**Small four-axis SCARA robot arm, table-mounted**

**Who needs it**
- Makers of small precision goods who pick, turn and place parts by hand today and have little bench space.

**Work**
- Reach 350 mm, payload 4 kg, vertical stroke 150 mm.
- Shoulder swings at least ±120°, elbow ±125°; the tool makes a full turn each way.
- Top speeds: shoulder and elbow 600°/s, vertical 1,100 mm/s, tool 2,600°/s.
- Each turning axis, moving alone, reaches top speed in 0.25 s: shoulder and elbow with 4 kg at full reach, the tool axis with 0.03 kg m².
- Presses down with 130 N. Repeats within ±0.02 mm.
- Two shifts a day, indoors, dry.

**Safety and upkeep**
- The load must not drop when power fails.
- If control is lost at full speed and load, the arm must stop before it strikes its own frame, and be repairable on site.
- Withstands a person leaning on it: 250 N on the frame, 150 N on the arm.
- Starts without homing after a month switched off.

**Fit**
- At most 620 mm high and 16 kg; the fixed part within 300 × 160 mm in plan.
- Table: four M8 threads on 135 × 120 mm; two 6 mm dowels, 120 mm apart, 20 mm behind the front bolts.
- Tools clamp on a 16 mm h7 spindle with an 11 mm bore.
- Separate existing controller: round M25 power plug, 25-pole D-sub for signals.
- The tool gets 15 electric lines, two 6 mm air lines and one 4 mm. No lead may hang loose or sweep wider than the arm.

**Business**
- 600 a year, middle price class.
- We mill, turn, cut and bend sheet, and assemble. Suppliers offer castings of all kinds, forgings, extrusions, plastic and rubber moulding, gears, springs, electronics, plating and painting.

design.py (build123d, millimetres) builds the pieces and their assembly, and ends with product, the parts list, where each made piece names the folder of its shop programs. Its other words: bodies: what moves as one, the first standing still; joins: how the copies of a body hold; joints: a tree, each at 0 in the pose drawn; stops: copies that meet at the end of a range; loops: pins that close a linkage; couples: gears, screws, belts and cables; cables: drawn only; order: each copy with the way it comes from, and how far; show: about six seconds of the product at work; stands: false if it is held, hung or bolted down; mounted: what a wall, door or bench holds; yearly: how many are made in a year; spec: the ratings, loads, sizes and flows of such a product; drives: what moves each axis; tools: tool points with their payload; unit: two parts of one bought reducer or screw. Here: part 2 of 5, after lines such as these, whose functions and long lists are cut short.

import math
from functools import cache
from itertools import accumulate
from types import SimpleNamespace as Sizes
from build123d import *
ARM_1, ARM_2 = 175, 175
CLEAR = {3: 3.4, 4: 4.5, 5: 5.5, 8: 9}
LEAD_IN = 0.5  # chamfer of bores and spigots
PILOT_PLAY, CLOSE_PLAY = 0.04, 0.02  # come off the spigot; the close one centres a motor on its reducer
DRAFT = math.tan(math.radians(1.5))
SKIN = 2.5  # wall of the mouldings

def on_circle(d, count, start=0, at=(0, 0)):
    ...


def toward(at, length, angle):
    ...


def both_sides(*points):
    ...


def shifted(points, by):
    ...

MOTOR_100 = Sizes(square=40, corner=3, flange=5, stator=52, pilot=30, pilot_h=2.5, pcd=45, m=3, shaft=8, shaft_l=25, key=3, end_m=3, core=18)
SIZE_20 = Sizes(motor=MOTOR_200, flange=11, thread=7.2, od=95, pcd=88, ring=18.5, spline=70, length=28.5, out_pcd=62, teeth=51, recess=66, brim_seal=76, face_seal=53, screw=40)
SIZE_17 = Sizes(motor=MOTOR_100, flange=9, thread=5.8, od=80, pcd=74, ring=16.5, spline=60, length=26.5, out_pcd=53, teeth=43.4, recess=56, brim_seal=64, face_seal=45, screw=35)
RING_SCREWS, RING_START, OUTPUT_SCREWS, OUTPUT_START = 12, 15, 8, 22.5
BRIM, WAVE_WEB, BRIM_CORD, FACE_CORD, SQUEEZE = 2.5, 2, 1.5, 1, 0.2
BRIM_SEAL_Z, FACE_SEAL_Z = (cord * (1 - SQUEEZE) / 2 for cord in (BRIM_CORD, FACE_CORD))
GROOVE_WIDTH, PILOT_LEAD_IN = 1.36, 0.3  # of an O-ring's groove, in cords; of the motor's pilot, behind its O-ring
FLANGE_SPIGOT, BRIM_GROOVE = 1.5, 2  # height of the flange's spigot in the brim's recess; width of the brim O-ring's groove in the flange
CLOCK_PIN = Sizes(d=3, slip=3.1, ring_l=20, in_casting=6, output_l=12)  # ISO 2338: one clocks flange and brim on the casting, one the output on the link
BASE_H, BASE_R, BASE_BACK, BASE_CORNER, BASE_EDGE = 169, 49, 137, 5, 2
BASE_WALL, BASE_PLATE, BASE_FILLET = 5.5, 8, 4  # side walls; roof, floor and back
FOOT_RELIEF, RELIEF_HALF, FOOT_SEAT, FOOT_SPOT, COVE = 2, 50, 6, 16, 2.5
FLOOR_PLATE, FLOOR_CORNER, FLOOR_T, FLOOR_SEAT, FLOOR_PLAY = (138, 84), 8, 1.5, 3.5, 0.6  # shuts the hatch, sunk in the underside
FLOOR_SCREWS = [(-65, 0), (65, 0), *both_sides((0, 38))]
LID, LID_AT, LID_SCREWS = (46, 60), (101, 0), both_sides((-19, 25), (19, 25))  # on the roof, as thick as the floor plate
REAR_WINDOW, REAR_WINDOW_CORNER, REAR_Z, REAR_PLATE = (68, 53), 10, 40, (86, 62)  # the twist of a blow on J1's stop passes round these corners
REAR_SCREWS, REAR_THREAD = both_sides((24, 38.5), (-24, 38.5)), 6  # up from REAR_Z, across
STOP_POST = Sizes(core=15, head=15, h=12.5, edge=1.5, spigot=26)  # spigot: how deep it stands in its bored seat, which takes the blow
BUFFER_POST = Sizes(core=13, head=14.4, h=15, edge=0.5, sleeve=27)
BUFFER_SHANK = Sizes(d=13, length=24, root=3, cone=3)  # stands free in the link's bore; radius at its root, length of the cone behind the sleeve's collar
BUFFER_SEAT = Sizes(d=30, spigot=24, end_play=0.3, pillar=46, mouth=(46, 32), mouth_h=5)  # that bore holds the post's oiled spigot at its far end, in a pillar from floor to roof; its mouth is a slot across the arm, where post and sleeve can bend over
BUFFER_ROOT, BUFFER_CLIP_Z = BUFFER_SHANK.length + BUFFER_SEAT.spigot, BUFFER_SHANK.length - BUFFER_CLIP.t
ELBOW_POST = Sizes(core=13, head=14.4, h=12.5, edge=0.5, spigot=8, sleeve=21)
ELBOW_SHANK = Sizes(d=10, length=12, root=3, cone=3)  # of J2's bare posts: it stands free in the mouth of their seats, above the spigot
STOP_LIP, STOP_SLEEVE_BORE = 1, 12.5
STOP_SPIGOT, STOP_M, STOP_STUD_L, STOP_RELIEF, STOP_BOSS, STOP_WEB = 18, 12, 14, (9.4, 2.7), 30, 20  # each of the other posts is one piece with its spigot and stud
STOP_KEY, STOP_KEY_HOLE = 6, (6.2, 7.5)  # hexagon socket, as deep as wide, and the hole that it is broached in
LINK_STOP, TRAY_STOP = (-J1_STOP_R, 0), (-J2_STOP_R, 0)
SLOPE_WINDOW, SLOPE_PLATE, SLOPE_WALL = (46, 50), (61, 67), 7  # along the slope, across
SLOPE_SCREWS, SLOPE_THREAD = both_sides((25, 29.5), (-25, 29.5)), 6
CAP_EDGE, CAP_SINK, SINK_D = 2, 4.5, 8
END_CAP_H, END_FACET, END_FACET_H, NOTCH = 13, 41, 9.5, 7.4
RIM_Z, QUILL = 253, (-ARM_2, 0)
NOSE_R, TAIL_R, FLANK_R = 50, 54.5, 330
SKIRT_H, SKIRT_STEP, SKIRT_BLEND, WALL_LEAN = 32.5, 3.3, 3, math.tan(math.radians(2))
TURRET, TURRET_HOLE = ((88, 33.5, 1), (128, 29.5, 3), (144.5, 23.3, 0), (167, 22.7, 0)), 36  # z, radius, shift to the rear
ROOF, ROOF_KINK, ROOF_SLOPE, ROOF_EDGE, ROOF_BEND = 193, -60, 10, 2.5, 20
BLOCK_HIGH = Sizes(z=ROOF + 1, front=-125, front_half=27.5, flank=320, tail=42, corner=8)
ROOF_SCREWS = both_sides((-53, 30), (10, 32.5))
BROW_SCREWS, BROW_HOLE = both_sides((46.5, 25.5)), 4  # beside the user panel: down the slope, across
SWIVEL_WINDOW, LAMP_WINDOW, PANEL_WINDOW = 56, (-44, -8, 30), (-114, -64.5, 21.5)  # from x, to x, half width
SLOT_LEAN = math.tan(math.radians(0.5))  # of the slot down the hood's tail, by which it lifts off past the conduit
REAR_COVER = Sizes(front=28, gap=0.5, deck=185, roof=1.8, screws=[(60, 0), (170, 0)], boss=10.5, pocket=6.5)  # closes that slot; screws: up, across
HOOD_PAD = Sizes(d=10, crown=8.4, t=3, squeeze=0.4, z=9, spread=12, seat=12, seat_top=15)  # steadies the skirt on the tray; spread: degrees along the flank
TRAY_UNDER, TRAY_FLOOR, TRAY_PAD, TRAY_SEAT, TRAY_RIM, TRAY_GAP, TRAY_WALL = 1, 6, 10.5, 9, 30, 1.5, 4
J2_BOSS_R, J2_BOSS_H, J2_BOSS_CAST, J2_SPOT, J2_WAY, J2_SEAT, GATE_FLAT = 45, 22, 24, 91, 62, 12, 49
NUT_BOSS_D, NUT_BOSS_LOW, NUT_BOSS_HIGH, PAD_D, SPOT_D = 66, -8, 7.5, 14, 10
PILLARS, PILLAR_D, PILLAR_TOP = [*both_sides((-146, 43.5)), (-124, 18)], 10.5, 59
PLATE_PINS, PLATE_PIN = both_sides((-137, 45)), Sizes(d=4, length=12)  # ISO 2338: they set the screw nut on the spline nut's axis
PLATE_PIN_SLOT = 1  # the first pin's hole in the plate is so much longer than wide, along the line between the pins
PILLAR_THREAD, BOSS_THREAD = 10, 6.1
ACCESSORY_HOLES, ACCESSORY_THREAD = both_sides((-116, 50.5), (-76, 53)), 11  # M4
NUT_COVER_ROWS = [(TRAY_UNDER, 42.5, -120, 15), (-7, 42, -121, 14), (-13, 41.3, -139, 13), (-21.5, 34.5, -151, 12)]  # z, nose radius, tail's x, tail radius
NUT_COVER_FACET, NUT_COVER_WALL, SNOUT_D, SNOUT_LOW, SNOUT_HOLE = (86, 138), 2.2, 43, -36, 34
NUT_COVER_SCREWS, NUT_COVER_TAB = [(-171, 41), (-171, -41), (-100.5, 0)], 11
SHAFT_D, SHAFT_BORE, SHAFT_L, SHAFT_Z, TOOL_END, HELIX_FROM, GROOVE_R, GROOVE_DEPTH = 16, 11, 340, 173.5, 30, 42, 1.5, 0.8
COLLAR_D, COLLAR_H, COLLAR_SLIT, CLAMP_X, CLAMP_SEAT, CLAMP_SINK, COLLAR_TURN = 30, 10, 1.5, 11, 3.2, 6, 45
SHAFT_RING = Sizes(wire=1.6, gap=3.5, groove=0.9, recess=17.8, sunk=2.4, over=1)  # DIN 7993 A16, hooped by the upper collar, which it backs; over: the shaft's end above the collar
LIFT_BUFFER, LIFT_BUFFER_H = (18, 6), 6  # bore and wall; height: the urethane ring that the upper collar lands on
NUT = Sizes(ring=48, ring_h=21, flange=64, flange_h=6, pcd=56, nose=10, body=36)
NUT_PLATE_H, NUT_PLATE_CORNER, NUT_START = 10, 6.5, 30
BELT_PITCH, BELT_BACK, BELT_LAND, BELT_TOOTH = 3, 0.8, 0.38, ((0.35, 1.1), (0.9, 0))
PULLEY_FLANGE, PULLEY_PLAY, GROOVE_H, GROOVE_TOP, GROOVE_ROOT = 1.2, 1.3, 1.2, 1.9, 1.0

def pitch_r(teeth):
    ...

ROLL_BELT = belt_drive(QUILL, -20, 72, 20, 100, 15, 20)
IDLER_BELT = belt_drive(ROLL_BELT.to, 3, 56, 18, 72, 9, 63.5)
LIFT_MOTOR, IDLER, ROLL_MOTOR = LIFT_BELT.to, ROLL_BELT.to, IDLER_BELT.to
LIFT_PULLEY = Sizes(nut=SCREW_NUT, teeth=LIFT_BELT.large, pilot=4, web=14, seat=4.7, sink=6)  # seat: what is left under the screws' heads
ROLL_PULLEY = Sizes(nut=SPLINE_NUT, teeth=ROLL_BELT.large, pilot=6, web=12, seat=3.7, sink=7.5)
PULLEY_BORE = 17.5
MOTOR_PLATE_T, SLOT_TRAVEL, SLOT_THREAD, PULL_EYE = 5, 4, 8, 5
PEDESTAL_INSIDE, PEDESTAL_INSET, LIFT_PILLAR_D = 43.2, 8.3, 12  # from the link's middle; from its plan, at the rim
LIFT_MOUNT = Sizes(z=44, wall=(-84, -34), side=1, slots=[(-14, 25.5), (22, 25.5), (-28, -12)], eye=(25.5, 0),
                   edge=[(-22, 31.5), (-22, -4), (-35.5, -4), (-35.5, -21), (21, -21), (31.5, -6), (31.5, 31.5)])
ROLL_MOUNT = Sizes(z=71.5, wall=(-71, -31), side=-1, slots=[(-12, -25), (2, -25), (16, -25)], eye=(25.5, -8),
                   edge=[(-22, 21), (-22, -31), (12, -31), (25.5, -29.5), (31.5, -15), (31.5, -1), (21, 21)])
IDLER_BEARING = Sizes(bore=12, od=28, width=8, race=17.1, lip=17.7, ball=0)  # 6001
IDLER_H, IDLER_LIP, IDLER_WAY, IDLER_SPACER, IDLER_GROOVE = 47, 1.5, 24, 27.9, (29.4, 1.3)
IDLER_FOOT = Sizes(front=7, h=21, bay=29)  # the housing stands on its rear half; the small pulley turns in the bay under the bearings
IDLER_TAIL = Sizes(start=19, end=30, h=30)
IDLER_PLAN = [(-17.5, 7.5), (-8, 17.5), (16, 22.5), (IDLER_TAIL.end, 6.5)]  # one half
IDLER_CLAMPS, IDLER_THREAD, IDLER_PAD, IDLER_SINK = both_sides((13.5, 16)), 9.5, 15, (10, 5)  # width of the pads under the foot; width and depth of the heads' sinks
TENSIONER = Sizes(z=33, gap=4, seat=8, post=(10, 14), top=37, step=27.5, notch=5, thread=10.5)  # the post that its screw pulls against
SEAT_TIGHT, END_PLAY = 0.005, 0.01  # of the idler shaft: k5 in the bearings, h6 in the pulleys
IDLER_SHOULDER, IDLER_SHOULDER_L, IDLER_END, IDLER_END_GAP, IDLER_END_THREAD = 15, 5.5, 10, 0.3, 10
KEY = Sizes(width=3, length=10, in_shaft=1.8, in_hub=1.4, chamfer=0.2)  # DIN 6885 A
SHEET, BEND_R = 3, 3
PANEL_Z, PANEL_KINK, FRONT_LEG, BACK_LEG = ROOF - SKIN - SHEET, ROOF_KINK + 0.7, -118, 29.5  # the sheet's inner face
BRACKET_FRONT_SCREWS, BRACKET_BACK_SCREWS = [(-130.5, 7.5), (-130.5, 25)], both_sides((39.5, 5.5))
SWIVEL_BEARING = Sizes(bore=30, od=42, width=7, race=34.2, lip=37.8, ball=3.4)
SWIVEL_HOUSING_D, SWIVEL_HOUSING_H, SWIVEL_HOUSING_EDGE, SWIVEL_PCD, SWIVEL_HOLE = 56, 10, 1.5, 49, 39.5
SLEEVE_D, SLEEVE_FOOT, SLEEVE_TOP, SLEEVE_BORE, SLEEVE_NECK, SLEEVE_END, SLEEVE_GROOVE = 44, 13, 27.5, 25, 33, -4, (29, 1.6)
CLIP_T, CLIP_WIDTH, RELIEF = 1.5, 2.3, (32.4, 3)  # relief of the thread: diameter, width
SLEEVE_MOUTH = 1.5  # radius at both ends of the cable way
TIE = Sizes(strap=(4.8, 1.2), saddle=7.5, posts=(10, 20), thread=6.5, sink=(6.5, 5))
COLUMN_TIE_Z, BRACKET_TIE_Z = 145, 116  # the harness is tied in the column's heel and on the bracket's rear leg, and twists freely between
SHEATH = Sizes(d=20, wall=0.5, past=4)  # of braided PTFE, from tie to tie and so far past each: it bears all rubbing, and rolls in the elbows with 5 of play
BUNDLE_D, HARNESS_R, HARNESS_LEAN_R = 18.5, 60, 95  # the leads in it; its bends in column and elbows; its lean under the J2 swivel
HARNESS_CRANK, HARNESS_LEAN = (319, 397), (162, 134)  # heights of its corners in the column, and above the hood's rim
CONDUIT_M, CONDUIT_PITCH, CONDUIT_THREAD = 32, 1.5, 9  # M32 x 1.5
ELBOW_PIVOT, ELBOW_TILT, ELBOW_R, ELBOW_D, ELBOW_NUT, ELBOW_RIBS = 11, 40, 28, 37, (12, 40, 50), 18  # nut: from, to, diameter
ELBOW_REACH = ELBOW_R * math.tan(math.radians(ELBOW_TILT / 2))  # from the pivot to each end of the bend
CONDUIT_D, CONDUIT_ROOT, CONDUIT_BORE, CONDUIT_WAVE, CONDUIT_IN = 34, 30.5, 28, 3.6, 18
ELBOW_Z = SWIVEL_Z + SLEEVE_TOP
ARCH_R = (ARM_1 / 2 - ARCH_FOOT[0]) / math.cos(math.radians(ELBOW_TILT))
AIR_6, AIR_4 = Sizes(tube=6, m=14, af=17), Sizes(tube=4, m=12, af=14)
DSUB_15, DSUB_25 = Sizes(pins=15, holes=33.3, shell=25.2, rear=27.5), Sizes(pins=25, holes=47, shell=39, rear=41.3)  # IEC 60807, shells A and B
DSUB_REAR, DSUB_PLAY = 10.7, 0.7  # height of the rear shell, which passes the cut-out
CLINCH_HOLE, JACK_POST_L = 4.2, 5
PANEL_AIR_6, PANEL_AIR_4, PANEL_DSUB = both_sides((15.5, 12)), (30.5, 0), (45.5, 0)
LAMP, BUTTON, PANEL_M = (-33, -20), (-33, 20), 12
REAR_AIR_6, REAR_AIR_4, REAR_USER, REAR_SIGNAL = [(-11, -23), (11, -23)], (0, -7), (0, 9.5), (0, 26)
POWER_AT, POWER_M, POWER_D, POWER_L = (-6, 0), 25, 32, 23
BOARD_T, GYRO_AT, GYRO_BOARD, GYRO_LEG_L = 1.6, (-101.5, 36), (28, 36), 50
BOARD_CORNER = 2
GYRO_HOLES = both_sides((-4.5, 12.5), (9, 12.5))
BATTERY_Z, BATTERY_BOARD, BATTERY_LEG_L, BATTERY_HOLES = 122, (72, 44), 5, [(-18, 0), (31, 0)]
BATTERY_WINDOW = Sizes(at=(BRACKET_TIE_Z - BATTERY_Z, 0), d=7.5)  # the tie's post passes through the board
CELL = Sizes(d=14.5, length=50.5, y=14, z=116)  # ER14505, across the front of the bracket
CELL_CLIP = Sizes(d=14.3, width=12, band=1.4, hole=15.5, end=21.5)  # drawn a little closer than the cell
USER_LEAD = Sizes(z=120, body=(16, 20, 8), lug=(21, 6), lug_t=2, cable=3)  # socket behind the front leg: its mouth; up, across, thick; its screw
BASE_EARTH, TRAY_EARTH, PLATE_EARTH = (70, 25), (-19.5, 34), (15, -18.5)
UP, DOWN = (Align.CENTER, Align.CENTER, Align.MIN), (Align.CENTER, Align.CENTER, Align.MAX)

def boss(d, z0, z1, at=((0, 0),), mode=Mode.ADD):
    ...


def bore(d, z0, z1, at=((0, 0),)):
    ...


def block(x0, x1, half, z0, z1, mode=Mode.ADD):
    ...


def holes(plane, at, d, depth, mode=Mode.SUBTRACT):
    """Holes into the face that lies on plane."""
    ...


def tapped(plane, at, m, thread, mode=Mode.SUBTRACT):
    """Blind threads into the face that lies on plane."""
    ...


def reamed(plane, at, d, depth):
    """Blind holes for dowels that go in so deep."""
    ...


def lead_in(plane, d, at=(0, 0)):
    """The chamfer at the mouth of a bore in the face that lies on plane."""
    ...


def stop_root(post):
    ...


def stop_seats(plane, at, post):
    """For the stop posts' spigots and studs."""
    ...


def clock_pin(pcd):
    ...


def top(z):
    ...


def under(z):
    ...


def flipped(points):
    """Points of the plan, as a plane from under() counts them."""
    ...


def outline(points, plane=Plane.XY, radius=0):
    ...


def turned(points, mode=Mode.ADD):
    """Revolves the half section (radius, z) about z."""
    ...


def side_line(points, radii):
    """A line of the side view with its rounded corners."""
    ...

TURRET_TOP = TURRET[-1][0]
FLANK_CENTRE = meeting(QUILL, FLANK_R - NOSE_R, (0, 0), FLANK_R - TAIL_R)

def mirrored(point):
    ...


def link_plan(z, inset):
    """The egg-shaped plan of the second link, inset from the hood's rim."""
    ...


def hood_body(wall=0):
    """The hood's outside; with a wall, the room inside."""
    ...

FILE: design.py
@cache
def hood_openings():
    with BuildPart() as openings:
        with BuildSketch(top(ROOF - 2 * SKIN)):
            with Locations(((LAMP_WINDOW[0] + LAMP_WINDOW[1]) / 2, 0)):
                RectangleRounded(LAMP_WINDOW[1] - LAMP_WINDOW[0], 2 * LAMP_WINDOW[2], 8)
            with Locations(*ROOF_SCREWS):
                Circle(CLEAR[3] / 2)
        extrude(amount=3 * SKIN)
        with BuildSketch(top(ROOF - 15)):
            with Locations(((PANEL_WINDOW[0] + PANEL_WINDOW[1]) / 2, 0)):
                RectangleRounded(PANEL_WINDOW[1] - PANEL_WINDOW[0], 2 * PANEL_WINDOW[2], 3)
        extrude(amount=16, taper=-1.5)
        boss(BROW_HOLE, ROOF - 15, ROOF, [tuple(BROW.from_local_coords((*at, -SKIN / 2)))[:2] for at in BROW_SCREWS])
        boss(TURRET_HOLE, TURRET_TOP - 2 * SKIN, TURRET_TOP + 1, [QUILL])
    return openings.part


def slot_half(z):
    return SWIVEL_WINDOW / 2 + (ROOF - z) * SLOT_LEAN


@cache
def hood_slot():
    """Round the swivel and down the tail"""
    with BuildPart() as slot:
        for z in (-1, ROOF + 1):
            with BuildSketch(top(z)):
                SlotCenterPoint((TAIL_R / 2, 0), (TAIL_R, 0), 2 * slot_half(z))
        loft(ruled=True)
    return slot.part


@cache
def make_hood():
    with BuildPart() as hood:
        add(hood_body())
        add(hood_body(SKIN), mode=Mode.SUBTRACT)
        add(hood_slot(), mode=Mode.SUBTRACT)
        add(hood_openings(), mode=Mode.SUBTRACT)
    return hood.part


TAIL_FACE = Plane((0, 0, 0), (0, 0, 1), (1, 0, 0))  # through J2, looking back; its x is up
REAR_COVER_SEAT = BACK_LEG + SHEET


@cache
def rear_cover_body(wall=0):
    """A strip of the hood's tail, about J2, which lies along x; with a wall, the room inside"""
    size, roof = REAR_COVER, ROOF - REAR_COVER.roof * bool(wall)
    step, deck, crown = SKIRT_H - wall * 0.5, size.deck - wall * 0.5, BLOCK_HIGH.tail - wall
    flank = lambda z: TAIL_R - SKIRT_STEP - (z - SKIRT_H) * WALL_LEAN - wall
    eaves, edge = roof - (crown - size.front) * DRAFT, ROOF_EDGE * 0.6 - wall * 0.4
    profile = [(0, 0), (0, TAIL_R - wall), (step, TAIL_R - wall - step * DRAFT), (step + SKIN, flank(step + SKIN)), (deck - edge, flank(deck - edge)), (deck, flank(deck) - edge),
               (deck + 0.5, crown + 0.2), (eaves - edge, crown), (eaves, crown - edge), (roof, size.front - 1), (roof, 0)]
    with BuildPart() as body:
        revolve(outline(profile), Axis.X, 180)
        sides = both_sides((-1, slot_half(-1) - size.gap), (ROOF + 1, slot_half(ROOF + 1) - size.gap))
        extrude(outline([*sides[:2], *sides[:1:-1]], top(size.front)), TAIL_R, dir=(0, 0, 1), taper=0.5, mode=Mode.INTERSECT)
        d, floor = (size.boss, REAR_COVER_SEAT) if wall else (size.pocket, REAR_COVER_SEAT + SKIN)
        with Locations(*[(*at, floor) for at in size.screws]):  # sunk bosses for the screws
            Cone(d / 2, d / 2 + 25 * DRAFT, 25, align=UP, mode=Mode.SUBTRACT)
    return body.part


def make_rear_cover():
    with BuildPart() as shell:
        add(rear_cover_body())
        add(rear_cover_body(SKIN), mode=Mode.SUBTRACT)
        bore(CLEAR[3], REAR_COVER_SEAT, REAR_COVER_SEAT + SKIN, REAR_COVER.screws)
    return shell.part


def nut_cover_section(z, nose_r, tail_x, tail_r, wall):
    side, cheek = (toward(QUILL, nose_r - wall * 1.1, angle) for angle in NUT_COVER_FACET)
    tail = toward((tail_x, 0), tail_r - wall, 55)
    with BuildSketch(top(z)) as section:
        with BuildLine():
            ThreePointArc(mirrored(cheek), (QUILL[0] - nose_r + wall * 1.1, 0), cheek)
            rear = toward(QUILL, nose_r - wall * 1.1, 50)
            Line(cheek, side)
            RadiusArc(side, rear, nose_r - wall * 1.1)
            Line(rear, tail)
            ThreePointArc(tail, (tail_x + tail_r - wall, 0), mirrored(tail))
            Line(mirrored(tail), mirrored(rear))
            RadiusArc(mirrored(rear), mirrored(side), nose_r - wall * 1.1)
            Line(mirrored(side), mirrored(cheek))
        make_face()
    return section.sketch.face()


@cache
def nut_cover_body(wall=0):
    lifts = (0, 0.9 * wall, 0.5 * wall, wall)
    with BuildPart() as body:
        loft([nut_cover_section(z + lift, *row, wall) for (z, *row), lift in zip(NUT_COVER_ROWS, lifts)], ruled=True)
        with Locations((*QUILL, SNOUT_LOW + wall)):
            Cone(SNOUT_D / 2 - wall - 20 * DRAFT, SNOUT_D / 2 - wall, 20, align=UP)
        if not wall:
            with Locations(*[(x, y, TRAY_UNDER) for x, y in NUT_COVER_SCREWS]):
                Cone(NUT_COVER_TAB / 2 - 0.1, NUT_COVER_TAB / 2, SKIN, align=DOWN)
        with Locations(*[(x, y, TRAY_UNDER + (1 if wall else -SKIN)) for x, y in NUT_COVER_SCREWS]):
            Cone(NOTCH / 2 + wall + 30 * DRAFT, NOTCH / 2 + wall, 30, align=DOWN, mode=Mode.SUBTRACT)
    return body.part


@cache
def nut_cover_openings():
    with BuildPart() as openings:
        boss(SNOUT_HOLE, SNOUT_LOW - 1, SNOUT_LOW + NUT_COVER_WALL + 1, [QUILL])
        boss(CLEAR[3], TRAY_UNDER - SKIN - 1, TRAY_UNDER, NUT_COVER_SCREWS)
    return openings.part


def make_nut_cover():
    with BuildPart() as shell:
        add(nut_cover_body())
        add(nut_cover_body(NUT_COVER_WALL), mode=Mode.SUBTRACT)
        add(nut_cover_openings(), mode=Mode.SUBTRACT)
    return shell.part


# ================================================================ Conduit and swivels
SLEEVE_OUTSIDE = [(SWIVEL_BEARING.bore / 2 - LEAD_IN, SLEEVE_END), (SWIVEL_BEARING.bore / 2, SLEEVE_END + LEAD_IN), (SWIVEL_BEARING.bore / 2, SWIVEL_BEARING.width),
                  (SLEEVE_NECK / 2, SWIVEL_BEARING.width), (SLEEVE_NECK / 2, SLEEVE_FOOT), (SLEEVE_D / 2 + 1.5, SLEEVE_FOOT), (SLEEVE_D / 2 + 1.5, SLEEVE_FOOT + 3),
                  (SLEEVE_D / 2, SLEEVE_FOOT + 4.5), (SLEEVE_D / 2, SLEEVE_TOP - LEAD_IN), (SLEEVE_D / 2 - LEAD_IN, SLEEVE_TOP)]
SLEEVE_THREAD_END = SLEEVE_TOP - CONDUIT_THREAD - RELIEF[1] - 0.5


def make_swivel_sleeve():
    """Of acetal, so that it is the harness's bush too. Stands with its bearing seat on z = 0."""
    with BuildPart() as sleeve:
        turned([*SLEEVE_OUTSIDE, (CONDUIT_M / 2, SLEEVE_TOP), (CONDUIT_M / 2, SLEEVE_THREAD_END), (SLEEVE_BORE / 2, SLEEVE_THREAD_END), (SLEEVE_BORE / 2, SLEEVE_END)])
        fillet([edge for edge in sleeve.edges().filter_by(GeomType.CIRCLE) if abs(edge.radius - SLEEVE_BORE / 2) < 0.01], SLEEVE_MOUTH)
        bore(RELIEF[0], SLEEVE_THREAD_END, SLEEVE_THREAD_END + RELIEF[1])
        turned([(SLEEVE_GROOVE[0] / 2, 0), (SLEEVE_D, 0), (SLEEVE_D, -SLEEVE_GROOVE[1]), (SLEEVE_GROOVE[0] / 2, -SLEEVE_GROOVE[1])], Mode.SUBTRACT)  # for a snap ring without lugs, which clears the outer ring
    return sleeve.part


ELBOW_AXIS = Plane(Pos(0, 0, ELBOW_PIVOT) * Rot(0, ELBOW_TILT, 0))


def make_conduit_elbow():
    """Its collar seats on z = 0; it leans toward +x."""
    bend = Axis((ELBOW_R, 0, ELBOW_PIVOT - ELBOW_REACH), (0, 1, 0))
    start, end, d = ELBOW_NUT
    with BuildPart() as nut:
        turned([(0, start), (d / 2 - 3, start), (d / 2, start + 3), (d / 2, end - 6), (d / 2 - 4, end), (0, end)])
        with Locations((0, 0, start + 8)):
            with PolarLocations(d / 2, ELBOW_RIBS):
                Box(2.6, 4.4, end - start, align=UP, mode=Mode.SUBTRACT)
    with BuildSketch(top(ELBOW_PIVOT - ELBOW_REACH)) as fin:  # the rib on its back
        with Locations((-ELBOW_D / 2, 0)):
            RectangleRounded(20, 12, 2)
    with BuildPart() as elbow:
        boss(CONDUIT_M, -CONDUIT_THREAD, 0)
        turned([(0, 0), (SLEEVE_D / 2, 0), (SLEEVE_D / 2, 4.5), (ELBOW_D / 2 - 4, 7), (0, 7)])
        with BuildSketch(top(ELBOW_PIVOT - ELBOW_REACH)):
            Circle(ELBOW_D / 2)
        revolve(axis=bend, revolution_arc=ELBOW_TILT)
        revolve(fin.sketch.face().rotate(bend, 7), axis=bend, revolution_arc=ELBOW_TILT - 11)
        with Locations(ELBOW_AXIS):
            boss(ELBOW_D, ELBOW_REACH, start + 1)
            add(nut.part)
            bore(CONDUIT_D, end - CONDUIT_IN, end)
            bore(SLEEVE_BORE, ELBOW_REACH, end)
        with BuildSketch(top(ELBOW_PIVOT - ELBOW_REACH)):
            Circle(SLEEVE_BORE / 2)
        revolve(axis=bend, revolution_arc=ELBOW_TILT, mode=Mode.SUBTRACT)
        bore(SLEEVE_BORE, -CONDUIT_THREAD, ELBOW_PIVOT - ELBOW_REACH)
    return elbow.part


def make_conduit():
    """The corrugated arch, about the middle of its bend."""
    sweep_angle = 2 * (90 - ELBOW_TILT)
    waves = round(ARCH_R * math.radians(sweep_angle) / CONDUIT_WAVE)
    station = lambda k: Rot(0, -ELBOW_TILT - sweep_angle * k / waves, 0) * Pos(ARCH_R, 0, 0)
    crest, root = CONDUIT_D / 2 - PILOT_PLAY, CONDUIT_ROOT / 2
    rings = [(station(k + part), r) for k in range(waves) for part, r in ((0, crest), (0.45, crest), (0.6, root), (0.85, root))]
    first, last = station(0) * Pos(0, 0, -CONDUIT_IN), station(waves) * Pos(0, 0, CONDUIT_IN)  # the ends, inside the elbows
    with BuildPart() as conduit:
        loft([Face(Wire.make_circle(r, Plane(place))) for place, r in [(first, crest), *rings, (station(waves), crest), (last, crest)]], ruled=True, clean=False)
        with BuildSketch(Plane(station(0))):
            Circle(CONDUIT_BORE / 2)
        revolve(axis=Axis((0, 0, 0), (0, -1, 0)), revolution_arc=sweep_angle, mode=Mode.SUBTRACT, clean=False)
        with BuildSketch(Plane(station(0)), Plane(station(waves) * Rot(180, 0, 0))):
            Circle(CONDUIT_BORE / 2)
        extrude(amount=-CONDUIT_IN, mode=Mode.SUBTRACT, clean=False)
    return conduit.part


def harness_line():
    """The harness's middle in the side view, from the column's heel to the bracket."""
    heel, head = BASE_BACK + BASE_PLATE + TIE.posts[0] + TIE.saddle + SHEATH.d / 2, BACK_LEG - ARM_1 - TIE.posts[1] - TIE.saddle - SHEATH.d / 2
    pivot = ELBOW_Z + ELBOW_PIVOT
    corners = [(heel, COLUMN_TIE_Z - SHEATH.past), (heel, HARNESS_CRANK[0]), (0, HARNESS_CRANK[1]),
               (0, pivot), (-ARM_1 / 2, pivot + ARM_1 / 2 / math.tan(math.radians(ELBOW_TILT))), (-ARM_1, pivot),
               (-ARM_1, RIM_Z + HARNESS_LEAN[0]), (head, RIM_Z + HARNESS_LEAN[1]), (head, RIM_Z + BRACKET_TIE_Z - SHEATH.past)]
    return side_line(corners, (HARNESS_R, HARNESS_R, HARNESS_R, ARCH_R, HARNESS_R, HARNESS_LEAN_R, HARNESS_LEAN_R))


HARNESS_LINE = harness_line()
HARNESS_EDGES = HARNESS_LINE.order_edges()
# The sheath is one pliant length; it is drawn as three, which meet in the swivels
SHEATH_LENGTHS = {"frame": HARNESS_EDGES[:5], "conduit": HARNESS_EDGES[5:10], "second link": HARNESS_EDGES[10:]}


def make_sheath(body):
    """About J1 on the table"""
    edges = [Plane.XZ * edge for edge in SHEATH_LENGTHS[body]]
    with BuildPart() as sheath:
        with BuildSketch(Plane(edges[0] @ 0, z_dir=edges[0] % 0)):
            Circle(SHEATH.d / 2)
            Circle(SHEATH.d / 2 - SHEATH.wall, mode=Mode.SUBTRACT)
        sweep(path=Wire(edges))
    return sheath.part


# ================================================================ Tray and what stands on it
LIFT_SCREWS, ROLL_SCREWS = shifted(LIFT_MOUNT.slots, LIFT_MOTOR), shifted(ROLL_MOUNT.slots, ROLL_MOTOR)
GYRO_LEG_AT = shifted(GYRO_HOLES, GYRO_AT)
IDLER_SCREWS = shifted(IDLER_CLAMPS, IDLER)
IDLER_PADS = [*IDLER_SCREWS, (IDLER[0] + IDLER_TAIL.end - IDLER_PAD / 2, IDLER[1])]
TENSION_POST = IDLER[0] + IDLER_TAIL.end + TENSIONER.gap + TENSIONER.post[0] / 2, IDLER[1]
TENSION_SEAT = IDLER[0] + IDLER_TAIL.end + TENSIONER.gap + TENSIONER.seat
NUT_SCREWS = on_circle(NUT.pcd, 6, NUT_START, QUILL)
TRAY_INSET = SKIN + TRAY_GAP
PAD_SEAT_R = FLANK_R - SKIN - HOOD_PAD.z * DRAFT - HOOD_PAD.t + HOOD_PAD.squeeze
PAD_SEATS = [Plane((*toward(centre, PAD_SEAT_R, angle), HOOD_PAD.z), (0, 0, 1), toward((0, 0), -1, angle))  # each looks into the tray's wall
             for centre, side in ((FLANK_CENTRE, 90), (mirrored(FLANK_CENTRE), -90)) for angle in (side - HOOD_PAD.spread, side + HOOD_PAD.spread)]
PAD_SEAT_ENDS = [[tuple(seat.from_local_coords((0, way * HOOD_PAD.seat / 2, -HOOD_PAD.seat / 2)))[:2] for way in (-1, 1)] for seat in PAD_SEATS]


def cast_boss(d, z0, z1, at, cove=0):
    """A boss of diameter d at z1, with draft toward its root at z0."""
    high = abs(z1 - z0)
    root = d / 2 + (high - cove) * DRAFT
    with BuildPart(mode=Mode.PRIVATE) as one:
        with BuildSketch(Plane.XZ):
            with BuildLine():
                Polyline((root, cove), (d / 2, high), (0, high), (0, 0), (root + cove, 0))
                if cove:
                    RadiusArc((root + cove, 0), (root, cove), cove)
            make_face()
        revolve(axis=Axis.Z)
    with Locations(*[Plane((x, y, z0), (1, 0, 0), (0, 0, z1 - z0)) for x, y in at]):
        add(one.part)


def cast_wall(size, corner, high, at, turn=0):
    """Stands on the tray's floor, with draft and a splayed foot; size is that of its top."""
    root = (high - TRAY_FLOOR - COVE) * DRAFT
    with BuildPart(mode=Mode.PRIVATE) as wall:
        for z, more in ((TRAY_FLOOR, root + COVE / 2), (TRAY_FLOOR + COVE, root), (high, 0)):
            with BuildSketch(top(z)):
                with Locations(at):
                    RectangleRounded(size[0] + 2 * more, size[1] + 2 * more, corner + more, rotation=turn)
        loft(ruled=True)
    return wall.part

def side_pillars(high, outward=0):
    """Each takes a screw and a pin of the nut plate."""
    spans = [(Vector(screw_at), Vector(pin_at) - Vector(screw_at)) for screw_at, pin_at in zip(PILLARS, PLATE_PINS)]
    return [cast_wall((span.length + PILLAR_D, PILLAR_D), PILLAR_D / 2 - 1, high, at + span / 2 + (0, math.copysign(outward, at.Y)), math.degrees(math.atan2(span.Y, span.X))) for at, span in spans]


def pedestal(mount, stock):
    """The wall under a motor's plate, which grows out of the tray's flank."""
    (start, end), high = mount.wall, mount.z + stock
    with BuildPart(mode=Mode.PRIVATE) as wall:
        loft([link_plan(z, PEDESTAL_INSET + (z - TRAY_RIM) * DRAFT) for z in (TRAY_UNDER, high + 1)], ruled=True)
        add(cast_wall((end - start, TAIL_R), 3, high, ((start + end) / 2, mount.side * (PEDESTAL_INSIDE + TAIL_R / 2))), mode=Mode.INTERSECT)
    return wall.part


@cache
def tray_casting(stock=0):
    """With stock: its seats as cast."""
    rim_inset = TRAY_INSET + TRAY_RIM * DRAFT
    with BuildPart() as pocket:
        loft([link_plan(TRAY_FLOOR, rim_inset + TRAY_WALL + 0.7), link_plan(TRAY_RIM, rim_inset + TRAY_WALL)], ruled=True)
        fillet(pocket.edges().group_by(Axis.Z)[0], 2.5)
        add(side_pillars(TRAY_RIM + 1, PILLAR_D / 2), mode=Mode.SUBTRACT)  # they are tied into the wall
    with BuildPart() as tray:
        loft([link_plan(TRAY_UNDER, TRAY_INSET), link_plan(TRAY_RIM, rim_inset)], ruled=True)
        add(pocket.part, mode=Mode.SUBTRACT)
        cast_boss(2 * J2_BOSS_R, TRAY_FLOOR, J2_BOSS_CAST, [(0, 0)], COVE)
        with BuildSketch(top(TRAY_UNDER)):  # the boss runs into the tail's wall
            add(link_plan(0, TRAY_INSET + 2.5))
            with Locations((-24, 0)):
                Rectangle(2 * TAIL_R, 3 * TAIL_R, align=(Align.MIN, Align.CENTER), mode=Mode.INTERSECT)
        tail = extrude(amount=J2_BOSS_CAST - TRAY_UNDER, dir=(0, 0, 1), mode=Mode.PRIVATE)
        add(split(tail, Plane((-24, 0, TRAY_UNDER), z_dir=(1, 0, -2 * DRAFT)), mode=Mode.PRIVATE))
        cast_boss(2 * J2_BOSS_R, TRAY_UNDER, -stock, [(0, 0)])
        cast_boss(STOP_BOSS, TRAY_UNDER, -stock, [TRAY_STOP])
        cast_boss(NUT_BOSS_D, TRAY_UNDER, NUT_BOSS_LOW - stock, [QUILL])
        cast_boss(NUT_BOSS_D, TRAY_FLOOR, NUT_BOSS_HIGH, [QUILL], 1)
        add(side_pillars(PILLAR_TOP + stock))
        cast_boss(PILLAR_D, TRAY_FLOOR, PILLAR_TOP + stock, PILLARS[2:], COVE)
        add([pedestal(mount, stock) for mount in (LIFT_MOUNT, ROLL_MOUNT)])
        cast_boss(LIFT_PILLAR_D, TRAY_FLOOR, LIFT_MOUNT.z + stock, LIFT_SCREWS[2:], COVE)
        add(cast_wall(TENSIONER.post, 2, TENSIONER.top, TENSION_POST))
        cast_boss(STOP_BOSS, TRAY_FLOOR, stop_root(ELBOW_POST), [TRAY_STOP], COVE)
        cast_boss(SPOT_D + 2, TRAY_FLOOR, TRAY_PAD, ACCESSORY_HOLES, COVE)
        with BuildSketch(top(TRAY_FLOOR - 1)):  # pads under the gyro's legs
            with Locations(*[((a[0] + b[0]) / 2, a[1]) for a, b in zip(GYRO_LEG_AT[:2], GYRO_LEG_AT[2:])]):
                SlotCenterToCenter(GYRO_HOLES[2][0] - GYRO_HOLES[0][0], PAD_D)
        extrude(amount=TRAY_PAD - TRAY_FLOOR + 1, taper=1.5)
        with BuildSketch(top(TRAY_FLOOR - 1)):  # pads under the idler
            with Locations(*IDLER_PADS):
                SlotCenterToCenter(SLOT_TRAVEL, IDLER_PAD)
        extrude(amount=TRAY_SEAT + stock - TRAY_FLOOR + 1, taper=1.5)
    return tray.part


@cache
def make_tray():
    with BuildPart() as tray:
        add(tray_casting())
        bore(SIZE_17.od, -1, J2_SEAT)
        lead_in(under(0), SIZE_17.od)
        bore(J2_WAY, 0, J2_BOSS_H)
        bore(J2_SPOT, J2_BOSS_H, J2_BOSS_CAST)
        block(GATE_FLAT, TAIL_R, TAIL_R, 0, TRAY_RIM, Mode.SUBTRACT)  # where the gate was
        with BuildSketch():  # seats for the hood's pads
            for start, end in PAD_SEAT_ENDS:
                SlotCenterPoint((Vector(start) + Vector(end)) / 2, end, HOOD_PAD.seat)
        extrude(amount=HOOD_PAD.seat_top, mode=Mode.SUBTRACT)
        bore(3, J2_SEAT, J2_BOSS_H, on_circle(SIZE_17.pcd, RING_SCREWS, RING_START))
        bore(CLOCK_PIN.d, J2_SEAT, J2_BOSS_H, clock_pin(SIZE_17.pcd))
        tapped(top(J2_BOSS_H), [*BRACKET_BACK_SCREWS, TRAY_EARTH], 4, BOSS_THREAD)
        bore(NUT.ring, NUT_BOSS_LOW, NUT_BOSS_HIGH, [QUILL])
        lead_in(under(NUT_BOSS_LOW), NUT.ring, QUILL)
        bore(4, NUT_BOSS_LOW, NUT_BOSS_HIGH, NUT_SCREWS)
        tapped(top(PILLAR_TOP), PILLARS, 4, PILLAR_THREAD)
        reamed(top(PILLAR_TOP), PLATE_PINS, PLATE_PIN.d, PLATE_PIN.length / 2)
        tapped(top(LIFT_MOUNT.z), LIFT_SCREWS, 4, SLOT_THREAD)
        tapped(top(ROLL_MOUNT.z), ROLL_SCREWS, 4, SLOT_THREAD)
        for width, deep in (IDLER_SINK, (CLEAR[4], TRAY_SEAT)):
            with BuildSketch(top(TRAY_UNDER)):  # the idler's slots, sunk for the heads
                with Locations(*IDLER_SCREWS):
                    SlotCenterToCenter(SLOT_TRAVEL, width)
            extrude(amount=deep, mode=Mode.SUBTRACT)
        with Locations((0, IDLER[1])):  # seat and notch of the tension screw
            block(TENSION_SEAT, TENSION_SEAT + TENSIONER.seat, TENSIONER.post[1] / 2 + 1, TENSIONER.step, TENSIONER.top, Mode.SUBTRACT)
            block(TENSION_SEAT - TENSIONER.post[0], TENSION_SEAT, TENSIONER.notch / 2, TENSIONER.z - TENSIONER.notch / 2, TENSIONER.top, Mode.SUBTRACT)
        bore(SPOT_D, TRAY_SEAT, TRAY_PAD, GYRO_LEG_AT)
        tapped(under(TRAY_UNDER), flipped(ACCESSORY_HOLES), 4, ACCESSORY_THREAD)
        bore(3, TRAY_UNDER, TRAY_PAD, GYRO_LEG_AT + NUT_COVER_SCREWS)
        stop_seats(under(0), [TRAY_STOP], ELBOW_POST)
    return tray.part


NUT_PLATE_OUTLINE = [(-208, -15), (-189.5, -32.5), (-149, -48.5), (-130.5, -52), (-136, -26), (-131, -6), (-117.5, 9), (-117.5, 27), (-131, 52), (-149, 48.5), (-189.5, 32.5), (-208, 15)]


def make_nut_plate():
    """Carries the screw nut; stands on z = 0, about J2."""
    with BuildPart() as plate:
        extrude(outline(NUT_PLATE_OUTLINE, radius=NUT_PLATE_CORNER), NUT_PLATE_H)
        bore(NUT.ring, 0, NUT_PLATE_H, [QUILL])
        lead_in(top(NUT_PLATE_H), NUT.ring, QUILL)
        bore(4, 0, NUT_PLATE_H, NUT_SCREWS + BRACKET_FRONT_SCREWS)
        bore(CLEAR[4], 0, NUT_PLATE_H, PILLARS)
        bore(PLATE_PIN.d, 0, NUT_PLATE_H, PLATE_PINS[1:])
        with BuildSketch():
            with Locations(PLATE_PINS[0]):
                SlotCenterToCenter(PLATE_PIN_SLOT, PLATE_PIN.d, rotation=90)
        extrude(amount=NUT_PLATE_H, mode=Mode.SUBTRACT)
        bore(SINK_D, NUT_PLATE_H - CAP_SINK, NUT_PLATE_H, PILLARS[2:])
    return plate.part


def motor_screws(motor):
    return on_circle(motor.pcd, 4, 45)


def motor_plate_flat(mount):
    """Slides under its screws to tension the belt."""
    with BuildSketch() as flat:
        add(outline(mount.edge, radius=4))
        Circle(MOTOR_100.pilot / 2 + 0.15, mode=Mode.SUBTRACT)
        with Locations(*mount.slots):
            SlotCenterToCenter(SLOT_TRAVEL, CLEAR[4], mode=Mode.SUBTRACT)
        with Locations(mount.eye):
            Circle(PULL_EYE / 2, mode=Mode.SUBTRACT)
    return flat.sketch


def motor_plate(mount):
    with BuildPart() as plate:
        extrude(motor_plate_flat(mount), MOTOR_PLATE_T)
        bore(MOTOR_100.m, 0, MOTOR_PLATE_T, motor_screws(MOTOR_100))
    return plate.part


def make_lift_motor_plate():
    return motor_plate(LIFT_MOUNT)


def make_roll_motor_plate():
    return motor_plate(ROLL_MOUNT)


IDLER_LOWER = IDLER_FOOT.h + IDLER_LIP  # underside of the lower bearing
IDLER_UPPER = IDLER_LOWER + IDLER_BEARING.width + IDLER_SHOULDER_L
IDLER_CLIP = IDLER_UPPER + IDLER_BEARING.width


def idler_plan():
    return outline([*map(mirrored, IDLER_PLAN), *IDLER_PLAN[::-1]], radius=5)


IDLER_TAIL_FACE = Plane((IDLER_TAIL.end, 0, TENSIONER.z - TRAY_SEAT), (0, 0, 1), (1, 0, 0))


def make_idler_housing():
    with BuildPart() as housing:
        extrude(idler_plan(), IDLER_H)
        block(IDLER_TAIL.start, IDLER_TAIL.end, IDLER_TAIL.end, IDLER_TAIL.h, IDLER_H, Mode.SUBTRACT)
        block(-IDLER_TAIL.end, IDLER_FOOT.front, IDLER_TAIL.end, 0, IDLER_FOOT.h, Mode.SUBTRACT)
        bore(IDLER_FOOT.bay, 0, IDLER_FOOT.h)
        tapped(under(0), IDLER_CLAMPS, 4, IDLER_THREAD)
        tapped(IDLER_TAIL_FACE, [(0, 0)], 4, TENSIONER.thread)
        bore(IDLER_BEARING.od, IDLER_LOWER, IDLER_H)
        lead_in(top(IDLER_H), IDLER_BEARING.od)
        bore(IDLER_WAY, IDLER_FOOT.h, IDLER_LOWER)
        bore(IDLER_GROOVE[0], IDLER_CLIP, IDLER_CLIP + IDLER_GROOVE[1])  # for a circlip DIN 472
    return housing.part


def pulley_half(width):
    """From the middle of a flanged pulley's teeth to the outside of its flange."""
    return (width + PULLEY_PLAY) / 2 + PULLEY_FLANGE


IDLER_KEYS = [belt.z - TRAY_SEAT - IDLER_LOWER for belt in (ROLL_BELT, IDLER_BELT)]  # along the shaft, from the lower bearing's underside
IDLER_STEPS = IDLER_KEYS[0] + pulley_half(ROLL_BELT.width), IDLER_KEYS[1] - pulley_half(IDLER_BELT.width)  # a screw in each end clamps a pulley against its step
IDLER_ENDS = IDLER_KEYS[0] - pulley_half(ROLL_BELT.width) + IDLER_END_GAP, IDLER_KEYS[1] + pulley_half(IDLER_BELT.width) - IDLER_END_GAP
IDLER_END_FACES = under(IDLER_ENDS[0]), top(IDLER_ENDS[1])
KEY_FLOOR = Plane((KEY.in_shaft - IDLER_END / 2, 0, 0), (0, 0, 1), (-1, 0, 0))


def idler_shaft_halves(stock=0):
    """The lower and the upper half, each from its end to the shoulder. With stock: as turned, before grinding."""
    seat, pin = (IDLER_BEARING.bore + SEAT_TIGHT) / 2 + stock, (IDLER_END - END_PLAY) / 2 + stock
    shoulders = IDLER_BEARING.width, IDLER_BEARING.width + IDLER_SHOULDER_L
    return [[(pin - LEAD_IN, end), (pin, end + way * LEAD_IN), (pin, step), (seat - PILOT_LEAD_IN, step), (seat, step + way * PILOT_LEAD_IN), (seat, shoulder), (IDLER_SHOULDER / 2, shoulder)]
            for end, step, shoulder, way in zip(IDLER_ENDS, IDLER_STEPS, shoulders, (1, -1))]


def make_idler_spacer():
    """Between the bearings' outer rings."""
    with BuildPart() as spacer:
        boss(IDLER_SPACER, 0, IDLER_SHOULDER_L)
        bore(IDLER_WAY, 0, IDLER_SHOULDER_L)
    return spacer.part


def make_idler_shaft():
    lower, upper = idler_shaft_halves()
    with BuildPart() as shaft:
        turned([(0, IDLER_ENDS[0]), *lower, *upper[::-1], (0, IDLER_ENDS[1])])
        with BuildSketch(KEY_FLOOR):  # keyways DIN 6885
            with Locations(*[(z, 0) for z in IDLER_KEYS]):
                SlotOverall(KEY.length, KEY.width)
        extrude(amount=KEY.in_shaft, mode=Mode.SUBTRACT)
        for face in IDLER_END_FACES:
            tapped(face, [(0, 0)], 4, IDLER_END_THREAD)
    return shaft.part


def pulley_rim(teeth):
    """A pulley's toothed outline, with a groove on +x."""
    # The belt's teeth and the grooves are round; they are drawn with straight flanks
    r = pitch_r(teeth) - BELT_LAND
    mouth = GROOVE_TOP / 2 + 0.3 * (GROOVE_TOP - GROOVE_ROOT) / 2 / GROOVE_H
    with BuildSketch() as rim:
        Circle(r)
        with PolarLocations(r, teeth):
            Polygon((0.3, mouth), (-GROOVE_H, GROOVE_ROOT / 2), (-GROOVE_H, -GROOVE_ROOT / 2), (0.3, -mouth), align=None, mode=Mode.SUBTRACT)
    return rim.sketch


def nut_pulley(size):
    """Its web bears on the nut's end at z = 0; the nut's pilot is below."""
    screws = on_circle(size.nut.pcd, 6)
    with BuildPart() as pulley:
        extrude(Pos(0, 0, -size.pilot) * pulley_rim(size.teeth), size.pilot + size.web)
        bore(size.nut.pilot, -size.pilot, 0)
        lead_in(under(-size.pilot), size.nut.pilot)
        bore(PULLEY_BORE, 0, size.web)
        bore(CLEAR[size.nut.m], 0, size.web, screws)
        bore(size.sink, size.seat, size.web, screws)
    return pulley.part


def make_screw_nut_pulley():
    return nut_pulley(LIFT_PULLEY)


def make_spline_nut_pulley():
    return nut_pulley(ROLL_PULLEY)


def flange_mouth(motor):
    """From the motor's face inward: the O-ring's step and the start of the pilot."""
    pilot, step = motor.pilot / 2, FACE_CORD * (1 - SQUEEZE)
    groove = pilot + GROOVE_WIDTH * FACE_CORD
    return [(groove, 0), (groove, step), (pilot + PILOT_LEAD_IN, step), (pilot, step + PILOT_LEAD_IN)]


def flange_outside(size):
    """From the spigot's end to the motor's face."""
    r, spigot, high = (size.od - PILOT_PLAY) / 2, (size.recess - CLOSE_PLAY) / 2, size.flange + FLANGE_SPIGOT
    return [(spigot - PILOT_LEAD_IN, high), (spigot, high - PILOT_LEAD_IN), (spigot, size.flange), (r - LEAD_IN, size.flange), (r, size.flange - LEAD_IN), (r, LEAD_IN), (r - LEAD_IN, 0)]


def motor_flange(size):
    """Centres the motor (below) in the reducer's brim, and closes the grease room: the motor's threads are blind."""
    motor, groove = size.motor, size.brim_seal + BRIM_CORD
    with BuildPart() as flange:
        turned([*flange_mouth(motor), (motor.pilot / 2, size.flange + FLANGE_SPIGOT), *flange_outside(size)])
        with BuildSketch(top(size.flange)):  # the brim O-ring lies in here
            Circle((groove + BRIM_GROOVE) / 2)
            Circle((groove - BRIM_GROOVE) / 2, mode=Mode.SUBTRACT)
        extrude(amount=-2 * BRIM_SEAL_Z, mode=Mode.SUBTRACT)
        ring_holes(size, size.flange)
        tapped(under(0), motor_screws(motor), motor.m, size.thread)
    return flange.part


def ring_holes(size, high):
    bore(CLEAR[3], 0, high, on_circle(size.pcd, RING_SCREWS, RING_START))
    bore(CLOCK_PIN.slip, 0, high, clock_pin(size.pcd))


def make_shoulder_flange():
    return motor_flange(SIZE_20)


def make_elbow_flange():
    return motor_flange(SIZE_17)


def stop_stud(post):
    """From the stud's tip to the top of the spigot."""
    r, root = (STOP_SPIGOT - PILOT_PLAY) / 2, stop_root(post)
    return [(STOP_M / 2 - 1.1, -root), (STOP_M / 2, 1.1 - root), (STOP_M / 2, -post.spigot), (r - LEAD_IN, -post.spigot), (r, LEAD_IN - post.spigot), (r, 0)]


def stop_thread_end(post):
    return -post.spigot - STOP_RELIEF[1]


def stop_post(post):
    """The face of its casting is z = 0."""
    with BuildPart() as stop:
        turned([(0, -stop_root(post)), *stop_stud(post), (post.core / 2, 0), (post.core / 2, post.h), (0, post.h)])
        boss(post.head, post.h - STOP_LIP, post.h)
        fillet(stop.edges().group_by(Axis.Z)[-1], post.edge)
        turned([(STOP_RELIEF[0] / 2, stop_thread_end(post)), (STOP_M, stop_thread_end(post)), (STOP_M, -post.spigot), (STOP_RELIEF[0] / 2, -post.spigot)], Mode.SUBTRACT)
        holes(top(post.h), [(0, 0)], *STOP_KEY_HOLE)
        socket(post.h, STOP_KEY, STOP_KEY)
    return stop.part


def make_stop_post():
    return stop_post(STOP_POST)


def make_elbow_stop_post():
    """A stop post that is turned down to a shank under its head."""
    shank, spigot = ELBOW_SHANK, STOP_SPIGOT / 2
    with BuildPart() as stop:
        add(stop_post(STOP_POST))
        turned([(spigot, 0), (STOP_POST.head / 2, 0), (shank.d / 2, -shank.cone), (shank.d / 2, -shank.length), (spigot, -shank.length)], Mode.SUBTRACT)
        fillet(stop.edges().filter_by(GeomType.CIRCLE).filter_by(lambda edge: math.isclose(edge.radius, shank.d / 2)).sort_by(Axis.Z)[0], shank.root)
    return stop.part


def make_buffer_post():
    """The first link's underside is z = 0."""
    post, shank = BUFFER_POST, BUFFER_SHANK
    with BuildPart() as buffer:
        boss(BUFFER_SEAT.d - PILOT_PLAY, -BUFFER_ROOT, -shank.length)
        chamfer(buffer.edges().filter_by(GeomType.CIRCLE), LEAD_IN)
        turned([(0, -shank.length), (shank.d / 2, -shank.length), (shank.d / 2, -STOP_LIP - shank.cone), (post.head / 2, -STOP_LIP), (post.head / 2, 0), (0, 0)])
        fillet(buffer.edges().filter_by(GeomType.CIRCLE).group_by(SortBy.RADIUS)[0].sort_by(Axis.Z)[0], shank.root)
        boss(post.core, 0, post.h)
        boss(post.head, post.h - STOP_LIP, post.h)
        fillet(buffer.edges().group_by(Axis.Z)[-1], post.edge)
    return buffer.part


def make_elbow_buffer_post():
    return stop_post(ELBOW_POST)


def make_stop_sleeve():
    return ring(STOP_SLEEVE_BORE, BUFFER_POST.sleeve, BUFFER_POST.h - STOP_LIP)


def make_elbow_stop_sleeve():
    return ring(STOP_SLEEVE_BORE, ELBOW_POST.sleeve, ELBOW_POST.h - STOP_LIP)


def make_lift_buffer():
    return ring(LIFT_BUFFER[0], LIFT_BUFFER[0] + 2 * LIFT_BUFFER[1], LIFT_BUFFER_H)


CLAMP_FACE = Plane((CLAMP_X, -CLAMP_SEAT, COLLAR_H / 2), (1, 0, 0), (0, -1, 0))
COLLAR_SET = Plane((-COLLAR_D / 2, 0, COLLAR_H / 2), (0, 1, 0), (-1, 0, 0))


def make_stop_collar():
    r, b = COLLAR_D / 2, SHAFT_D / 2
    with BuildPart() as collar:
        turned([(b, LEAD_IN), (b + LEAD_IN, 0), (r - LEAD_IN, 0), (r, LEAD_IN), (r, COLLAR_H - LEAD_IN), (r - LEAD_IN, COLLAR_H), (b, COLLAR_H)])
        holes(top(COLLAR_H), [(0, 0)], SHAFT_RING.recess, SHAFT_RING.sunk)
        block(0, r, COLLAR_SLIT / 2, 0, COLLAR_H, Mode.SUBTRACT)
        with BuildSketch(CLAMP_FACE):  # the head's seat
            SlotCenterPoint((CLAMP_SINK / 2, 0), (0, 0), CLAMP_SINK)
        extrude(amount=r, mode=Mode.SUBTRACT)
        holes(CLAMP_FACE, [(0, 0)], CLEAR[3], CLAMP_SEAT)
        holes(CLAMP_FACE, [(0, 0)], 3, COLLAR_D)
        holes(COLLAR_SET, [(0, 0)], 4, r)
    return collar.part


def make_swivel_housing():
    """Hangs under the panel, which is at z = SWIVEL_HOUSING_H; its upper edge clears the bracket's bend."""
    r, edge = SWIVEL_HOUSING_D / 2, SWIVEL_HOUSING_EDGE
    with BuildPart() as housing:
        turned([(0, 0), (r - LEAD_IN, 0), (r, LEAD_IN), (r, SWIVEL_HOUSING_H - edge), (r - edge, SWIVEL_HOUSING_H), (0, SWIVEL_HOUSING_H)])
        bore(SWIVEL_BEARING.od, SWIVEL_HOUSING_H - SWIVEL_BEARING.width, SWIVEL_HOUSING_H)
        lead_in(top(SWIVEL_HOUSING_H), SWIVEL_BEARING.od)
        bore(SWIVEL_HOLE, 0, SWIVEL_HOUSING_H)
        bore(3, 0, SWIVEL_HOUSING_H, SWIVEL_SCREWS)
    return housing.part


# ================================================================ Sheet metal
SWIVEL_SCREWS = on_circle(SWIVEL_PCD, 4, 45)
NUT_PLATE_TOP = PILLAR_TOP + NUT_PLATE_H
PANEL_FRONT = toward((PANEL_KINK, PANEL_Z), (PANEL_KINK - FRONT_LEG) / math.cos(math.radians(ROOF_SLOPE)), 180 + ROOF_SLOPE)
BRACKET_PATH = [(-135.5, NUT_PLATE_TOP), (FRONT_LEG, NUT_PLATE_TOP), PANEL_FRONT, (PANEL_KINK, PANEL_Z), (BACK_LEG, PANEL_Z), (BACK_LEG, J2_BOSS_H), (44.5, J2_BOSS_H)]  # its inner face: x, z
BRACKET_TURNS = [90, ROOF_SLOPE - 90, -ROOF_SLOPE, -90, 90]
BRACKET_EDGES = [  # each face between the bends: share of its length, y from, y to
    [(0, 2.5, 30), (1, 2.5, 30)], [(0, 2.5, 30), (0.15, 2.5, 30), (0.8, -25, 25), (1, -25, 25)], [(0, -25, 25), (0.08, -27.5, 27.5), (0.2, -30, 30), (0.55, -32.5, 32.5), (0.9, -35, 35), (1, -35, 35)],
    [(0, -35, 35), (0.7, -36.5, 36.5), (0.82, -36.5, 36.5), (0.9, -33, 33), (0.97, -28, 28), (1, -20, 20)],
    [(0, -20, 20), (0.05, -20, 20), (0.15, -24, 24), (0.75, -24, 24), (0.92, -14, 14), (1, -14, 14)], [(0, -14, 14), (0.55, -14, 14), (1, -8, 8)]]


def bracket_faces():
    """The bracket's flat faces from front to back, each as its plane and its length."""
    reaches = [0, *((BEND_R + SHEET * (turn > 0)) * math.tan(math.radians(abs(turn) / 2)) for turn in BRACKET_TURNS), 0]
    for (a, b), start, end in zip(zip(BRACKET_PATH, BRACKET_PATH[1:]), reaches, reaches[1:]):
        way = Vector(b[0] - a[0], 0, b[1] - a[1]).normalized()
        yield Plane(Vector(a[0], 0, a[1]) + way * start, way, way.cross(Vector(0, 1, 0))), math.dist(a, b) - start - end


BRACKET_FACES = list(bracket_faces())
PANEL_SLOPE = Plane(BRACKET_FACES[2][0].location * Pos(BRACKET_FACES[2][1], 0, SHEET) * Rot(0, 0, 180))  # its x runs down the slope
BROW = PANEL_SLOPE.offset(SKIN + (PANEL_KINK - ROOF_KINK - (SKIN + SHEET) * math.tan(math.radians(ROOF_SLOPE / 2))) * math.sin(math.radians(ROOF_SLOPE)))  # the hood's outside over it
BATTERY_PLANE = Plane((BACK_LEG, 0, BATTERY_Z), (0, 0, 1), (-1, 0, 0))  # its x is up
USER_LEAD_PLANE = Plane((FRONT_LEG, 0, USER_LEAD.z), (0, 0, 1), (1, 0, 0))  # its x is up
CELL_PLANE = Plane((FRONT_LEG - SHEET, CELL.y, CELL.z), (0, 0, -1), (-1, 0, 0))  # its x is down


def jack_posts(size, at=(0, 0), turn=0):
    return on_circle(size.holes, 2, 90 + turn, at)


def panel_cuts(air_6, air_4, dsubs, turn=0):
    with BuildSketch() as cuts:
        for size, places in ((AIR_6, air_6), (AIR_4, [air_4])):
            with Locations(*places):
                Circle(size.m / 2 + 0.1)
        for size, at in dsubs:
            with Locations(at):
                RectangleRounded(DSUB_REAR + DSUB_PLAY, size.rear + DSUB_PLAY, 2, rotation=turn)
    return cuts.sketch


def bracket_flat(k):
    """Face k of the bracket with its laser-cut holes, in its own plane."""
    plane, length = BRACKET_FACES[k]
    local = lambda points, z: [tuple(plane.to_local_coords(Vector(x, y, z)))[:2] for x, y in points]
    with BuildSketch() as face:
        add(outline([(share * length, low) for share, low, _ in BRACKET_EDGES[k]] + [(share * length, high) for share, _, high in BRACKET_EDGES[k][::-1]]))
        if k == 2:
            add(Pos(length, 0) * Rot(0, 0, 180) * panel_cuts(PANEL_AIR_6, PANEL_AIR_4, [(DSUB_15, PANEL_DSUB)]), mode=Mode.SUBTRACT)
        if k == 3:
            with Locations(*local([(0, 0)], 0)):
                Circle(SWIVEL_HOLE / 2, mode=Mode.SUBTRACT)
            with Locations(*local([LAMP, BUTTON], 0)):
                Circle(PANEL_M / 2 + 0.1, mode=Mode.SUBTRACT)
            with Locations(*local(SWIVEL_SCREWS, 0)):
                Circle(CLEAR[3] / 2, mode=Mode.SUBTRACT)
        if k == 4:
            with Locations(*[local([(BACK_LEG, y)], BATTERY_Z + up)[0] for up, y in BATTERY_HOLES]):
                Circle(CLINCH_HOLE / 2, mode=Mode.SUBTRACT)
            with Locations(*local([(BACK_LEG, 0)], BRACKET_TIE_Z)):
                Circle(CLEAR[3] / 2, mode=Mode.SUBTRACT)
    return face.sketch


PANEL_THREADS = jack_posts(DSUB_15, PANEL_DSUB)
BRACKET_THREADS = [(PANEL_SLOPE, PANEL_THREADS + BROW_SCREWS, 3), (top(PANEL_Z + SHEET), ROOF_SCREWS, 3), (TAIL_FACE.offset(REAR_COVER_SEAT), REAR_COVER.screws, 3),
                   (USER_LEAD_PLANE, [USER_LEAD.lug], 3), (CELL_PLANE, [(CELL_CLIP.hole, 0)], 5)]
BRACKET_FEET = [(under(NUT_PLATE_TOP), flipped(BRACKET_FRONT_SCREWS), CLEAR[4]), (under(J2_BOSS_H), flipped(BRACKET_BACK_SCREWS), CLEAR[4])]  # drilled after bending


def make_bracket():
    """Carries the user panel, the swivel on J2, the hood and the rear cover."""
    with BuildPart() as bracket:
        for k, (plane, length) in enumerate(BRACKET_FACES):
            extrude(plane * bracket_flat(k), SHEET, dir=plane.z_dir)
        for (plane, length), edges, turn in zip(BRACKET_FACES, BRACKET_EDGES, BRACKET_TURNS):
            _, low, high = edges[-1]
            end = Plane(plane.from_local_coords((length, 0, 0)), plane.y_dir, plane.x_dir)
            centre = plane.from_local_coords((length, 0, SHEET + BEND_R if turn > 0 else -BEND_R))
            revolve(outline([(low, 0), (high, 0), (high, SHEET), (low, SHEET)], end), Axis(centre, (0, -turn, 0)), abs(turn))
        for plane, at, d in BRACKET_THREADS + BRACKET_FEET:
            holes(plane, at, d, SHEET)
    return bracket.part


def plate_flat(size, screws, corner=4):
    with BuildSketch() as flat:
        RectangleRounded(*size, corner)
        with Locations(*screws):
            Circle(CLEAR[3] / 2, mode=Mode.SUBTRACT)
    return flat.sketch

def floor_plate_flat():
    return plate_flat(FLOOR_PLATE, FLOOR_SCREWS, FLOOR_CORNER)


def make_floor_plate():
    with BuildPart() as plate:
        extrude(floor_plate_flat(), FLOOR_T)
    return plate.part


def base_lid_flat():
    return plate_flat(LID, LID_SCREWS)


def make_base_lid():
    with BuildPart() as lid:
        extrude(base_lid_flat(), FLOOR_T)
    return lid.part


REAR_DSUBS, UPRIGHT = [(DSUB_15, REAR_USER), (DSUB_25, REAR_SIGNAL)], 90
REAR_THREADS = [at for size, place in REAR_DSUBS for at in jack_posts(size, place, UPRIGHT)]


def rear_plate_flat():
    with BuildSketch() as flat:
        add(plate_flat(REAR_PLATE[::-1], REAR_SCREWS))
        add(panel_cuts(REAR_AIR_6, REAR_AIR_4, REAR_DSUBS, UPRIGHT), mode=Mode.SUBTRACT)
    return flat.sketch


def make_rear_plate():
    with BuildPart() as plate:
        extrude(rear_plate_flat(), SHEET)
        bore(3, 0, SHEET, REAR_THREADS)
    return plate.part


def power_plate_flat():
    with BuildSketch() as flat:
        add(plate_flat(SLOPE_PLATE, SLOPE_SCREWS))
        with Locations(POWER_AT):
            Circle(POWER_M / 2 + 0.1, mode=Mode.SUBTRACT)
        with Locations(PLATE_EARTH):  # for a self-clinching stud M4
            Circle(2, mode=Mode.SUBTRACT)
    return flat.sketch


def make_power_plate():
    with BuildPart() as plate:
        extrude(power_plate_flat(), SHEET)
    return plate.part


def board(size, at, d):
    with BuildPart() as bare:
        with BuildSketch():
            RectangleRounded(*size, BOARD_CORNER)
        extrude(amount=BOARD_T)
        bore(d, 0, BOARD_T, at)
    return bare.part


def make_gyro_board():
    return board(GYRO_BOARD, GYRO_HOLES, 3.2)


def make_battery_board():
    with BuildPart() as bare:
        add(board(BATTERY_BOARD, BATTERY_HOLES, 3.2))
        bore(BATTERY_WINDOW.d, 0, BOARD_T, [BATTERY_WINDOW.at])
    return bare.part


# ================================================================ Bought: servo motors
def motor_section(motor, z, relief=True):
    with BuildSketch(top(z)) as section:
        Rectangle(motor.square, motor.square)
        chamfer(section.vertices(), motor.corner)
        if relief:  # room for the flange screws and their key
            with Locations(*on_circle(motor.pcd + 6, 4, 45)):
                Circle(motor.m + 3.6, mode=Mode.SUBTRACT)
    return section.sketch
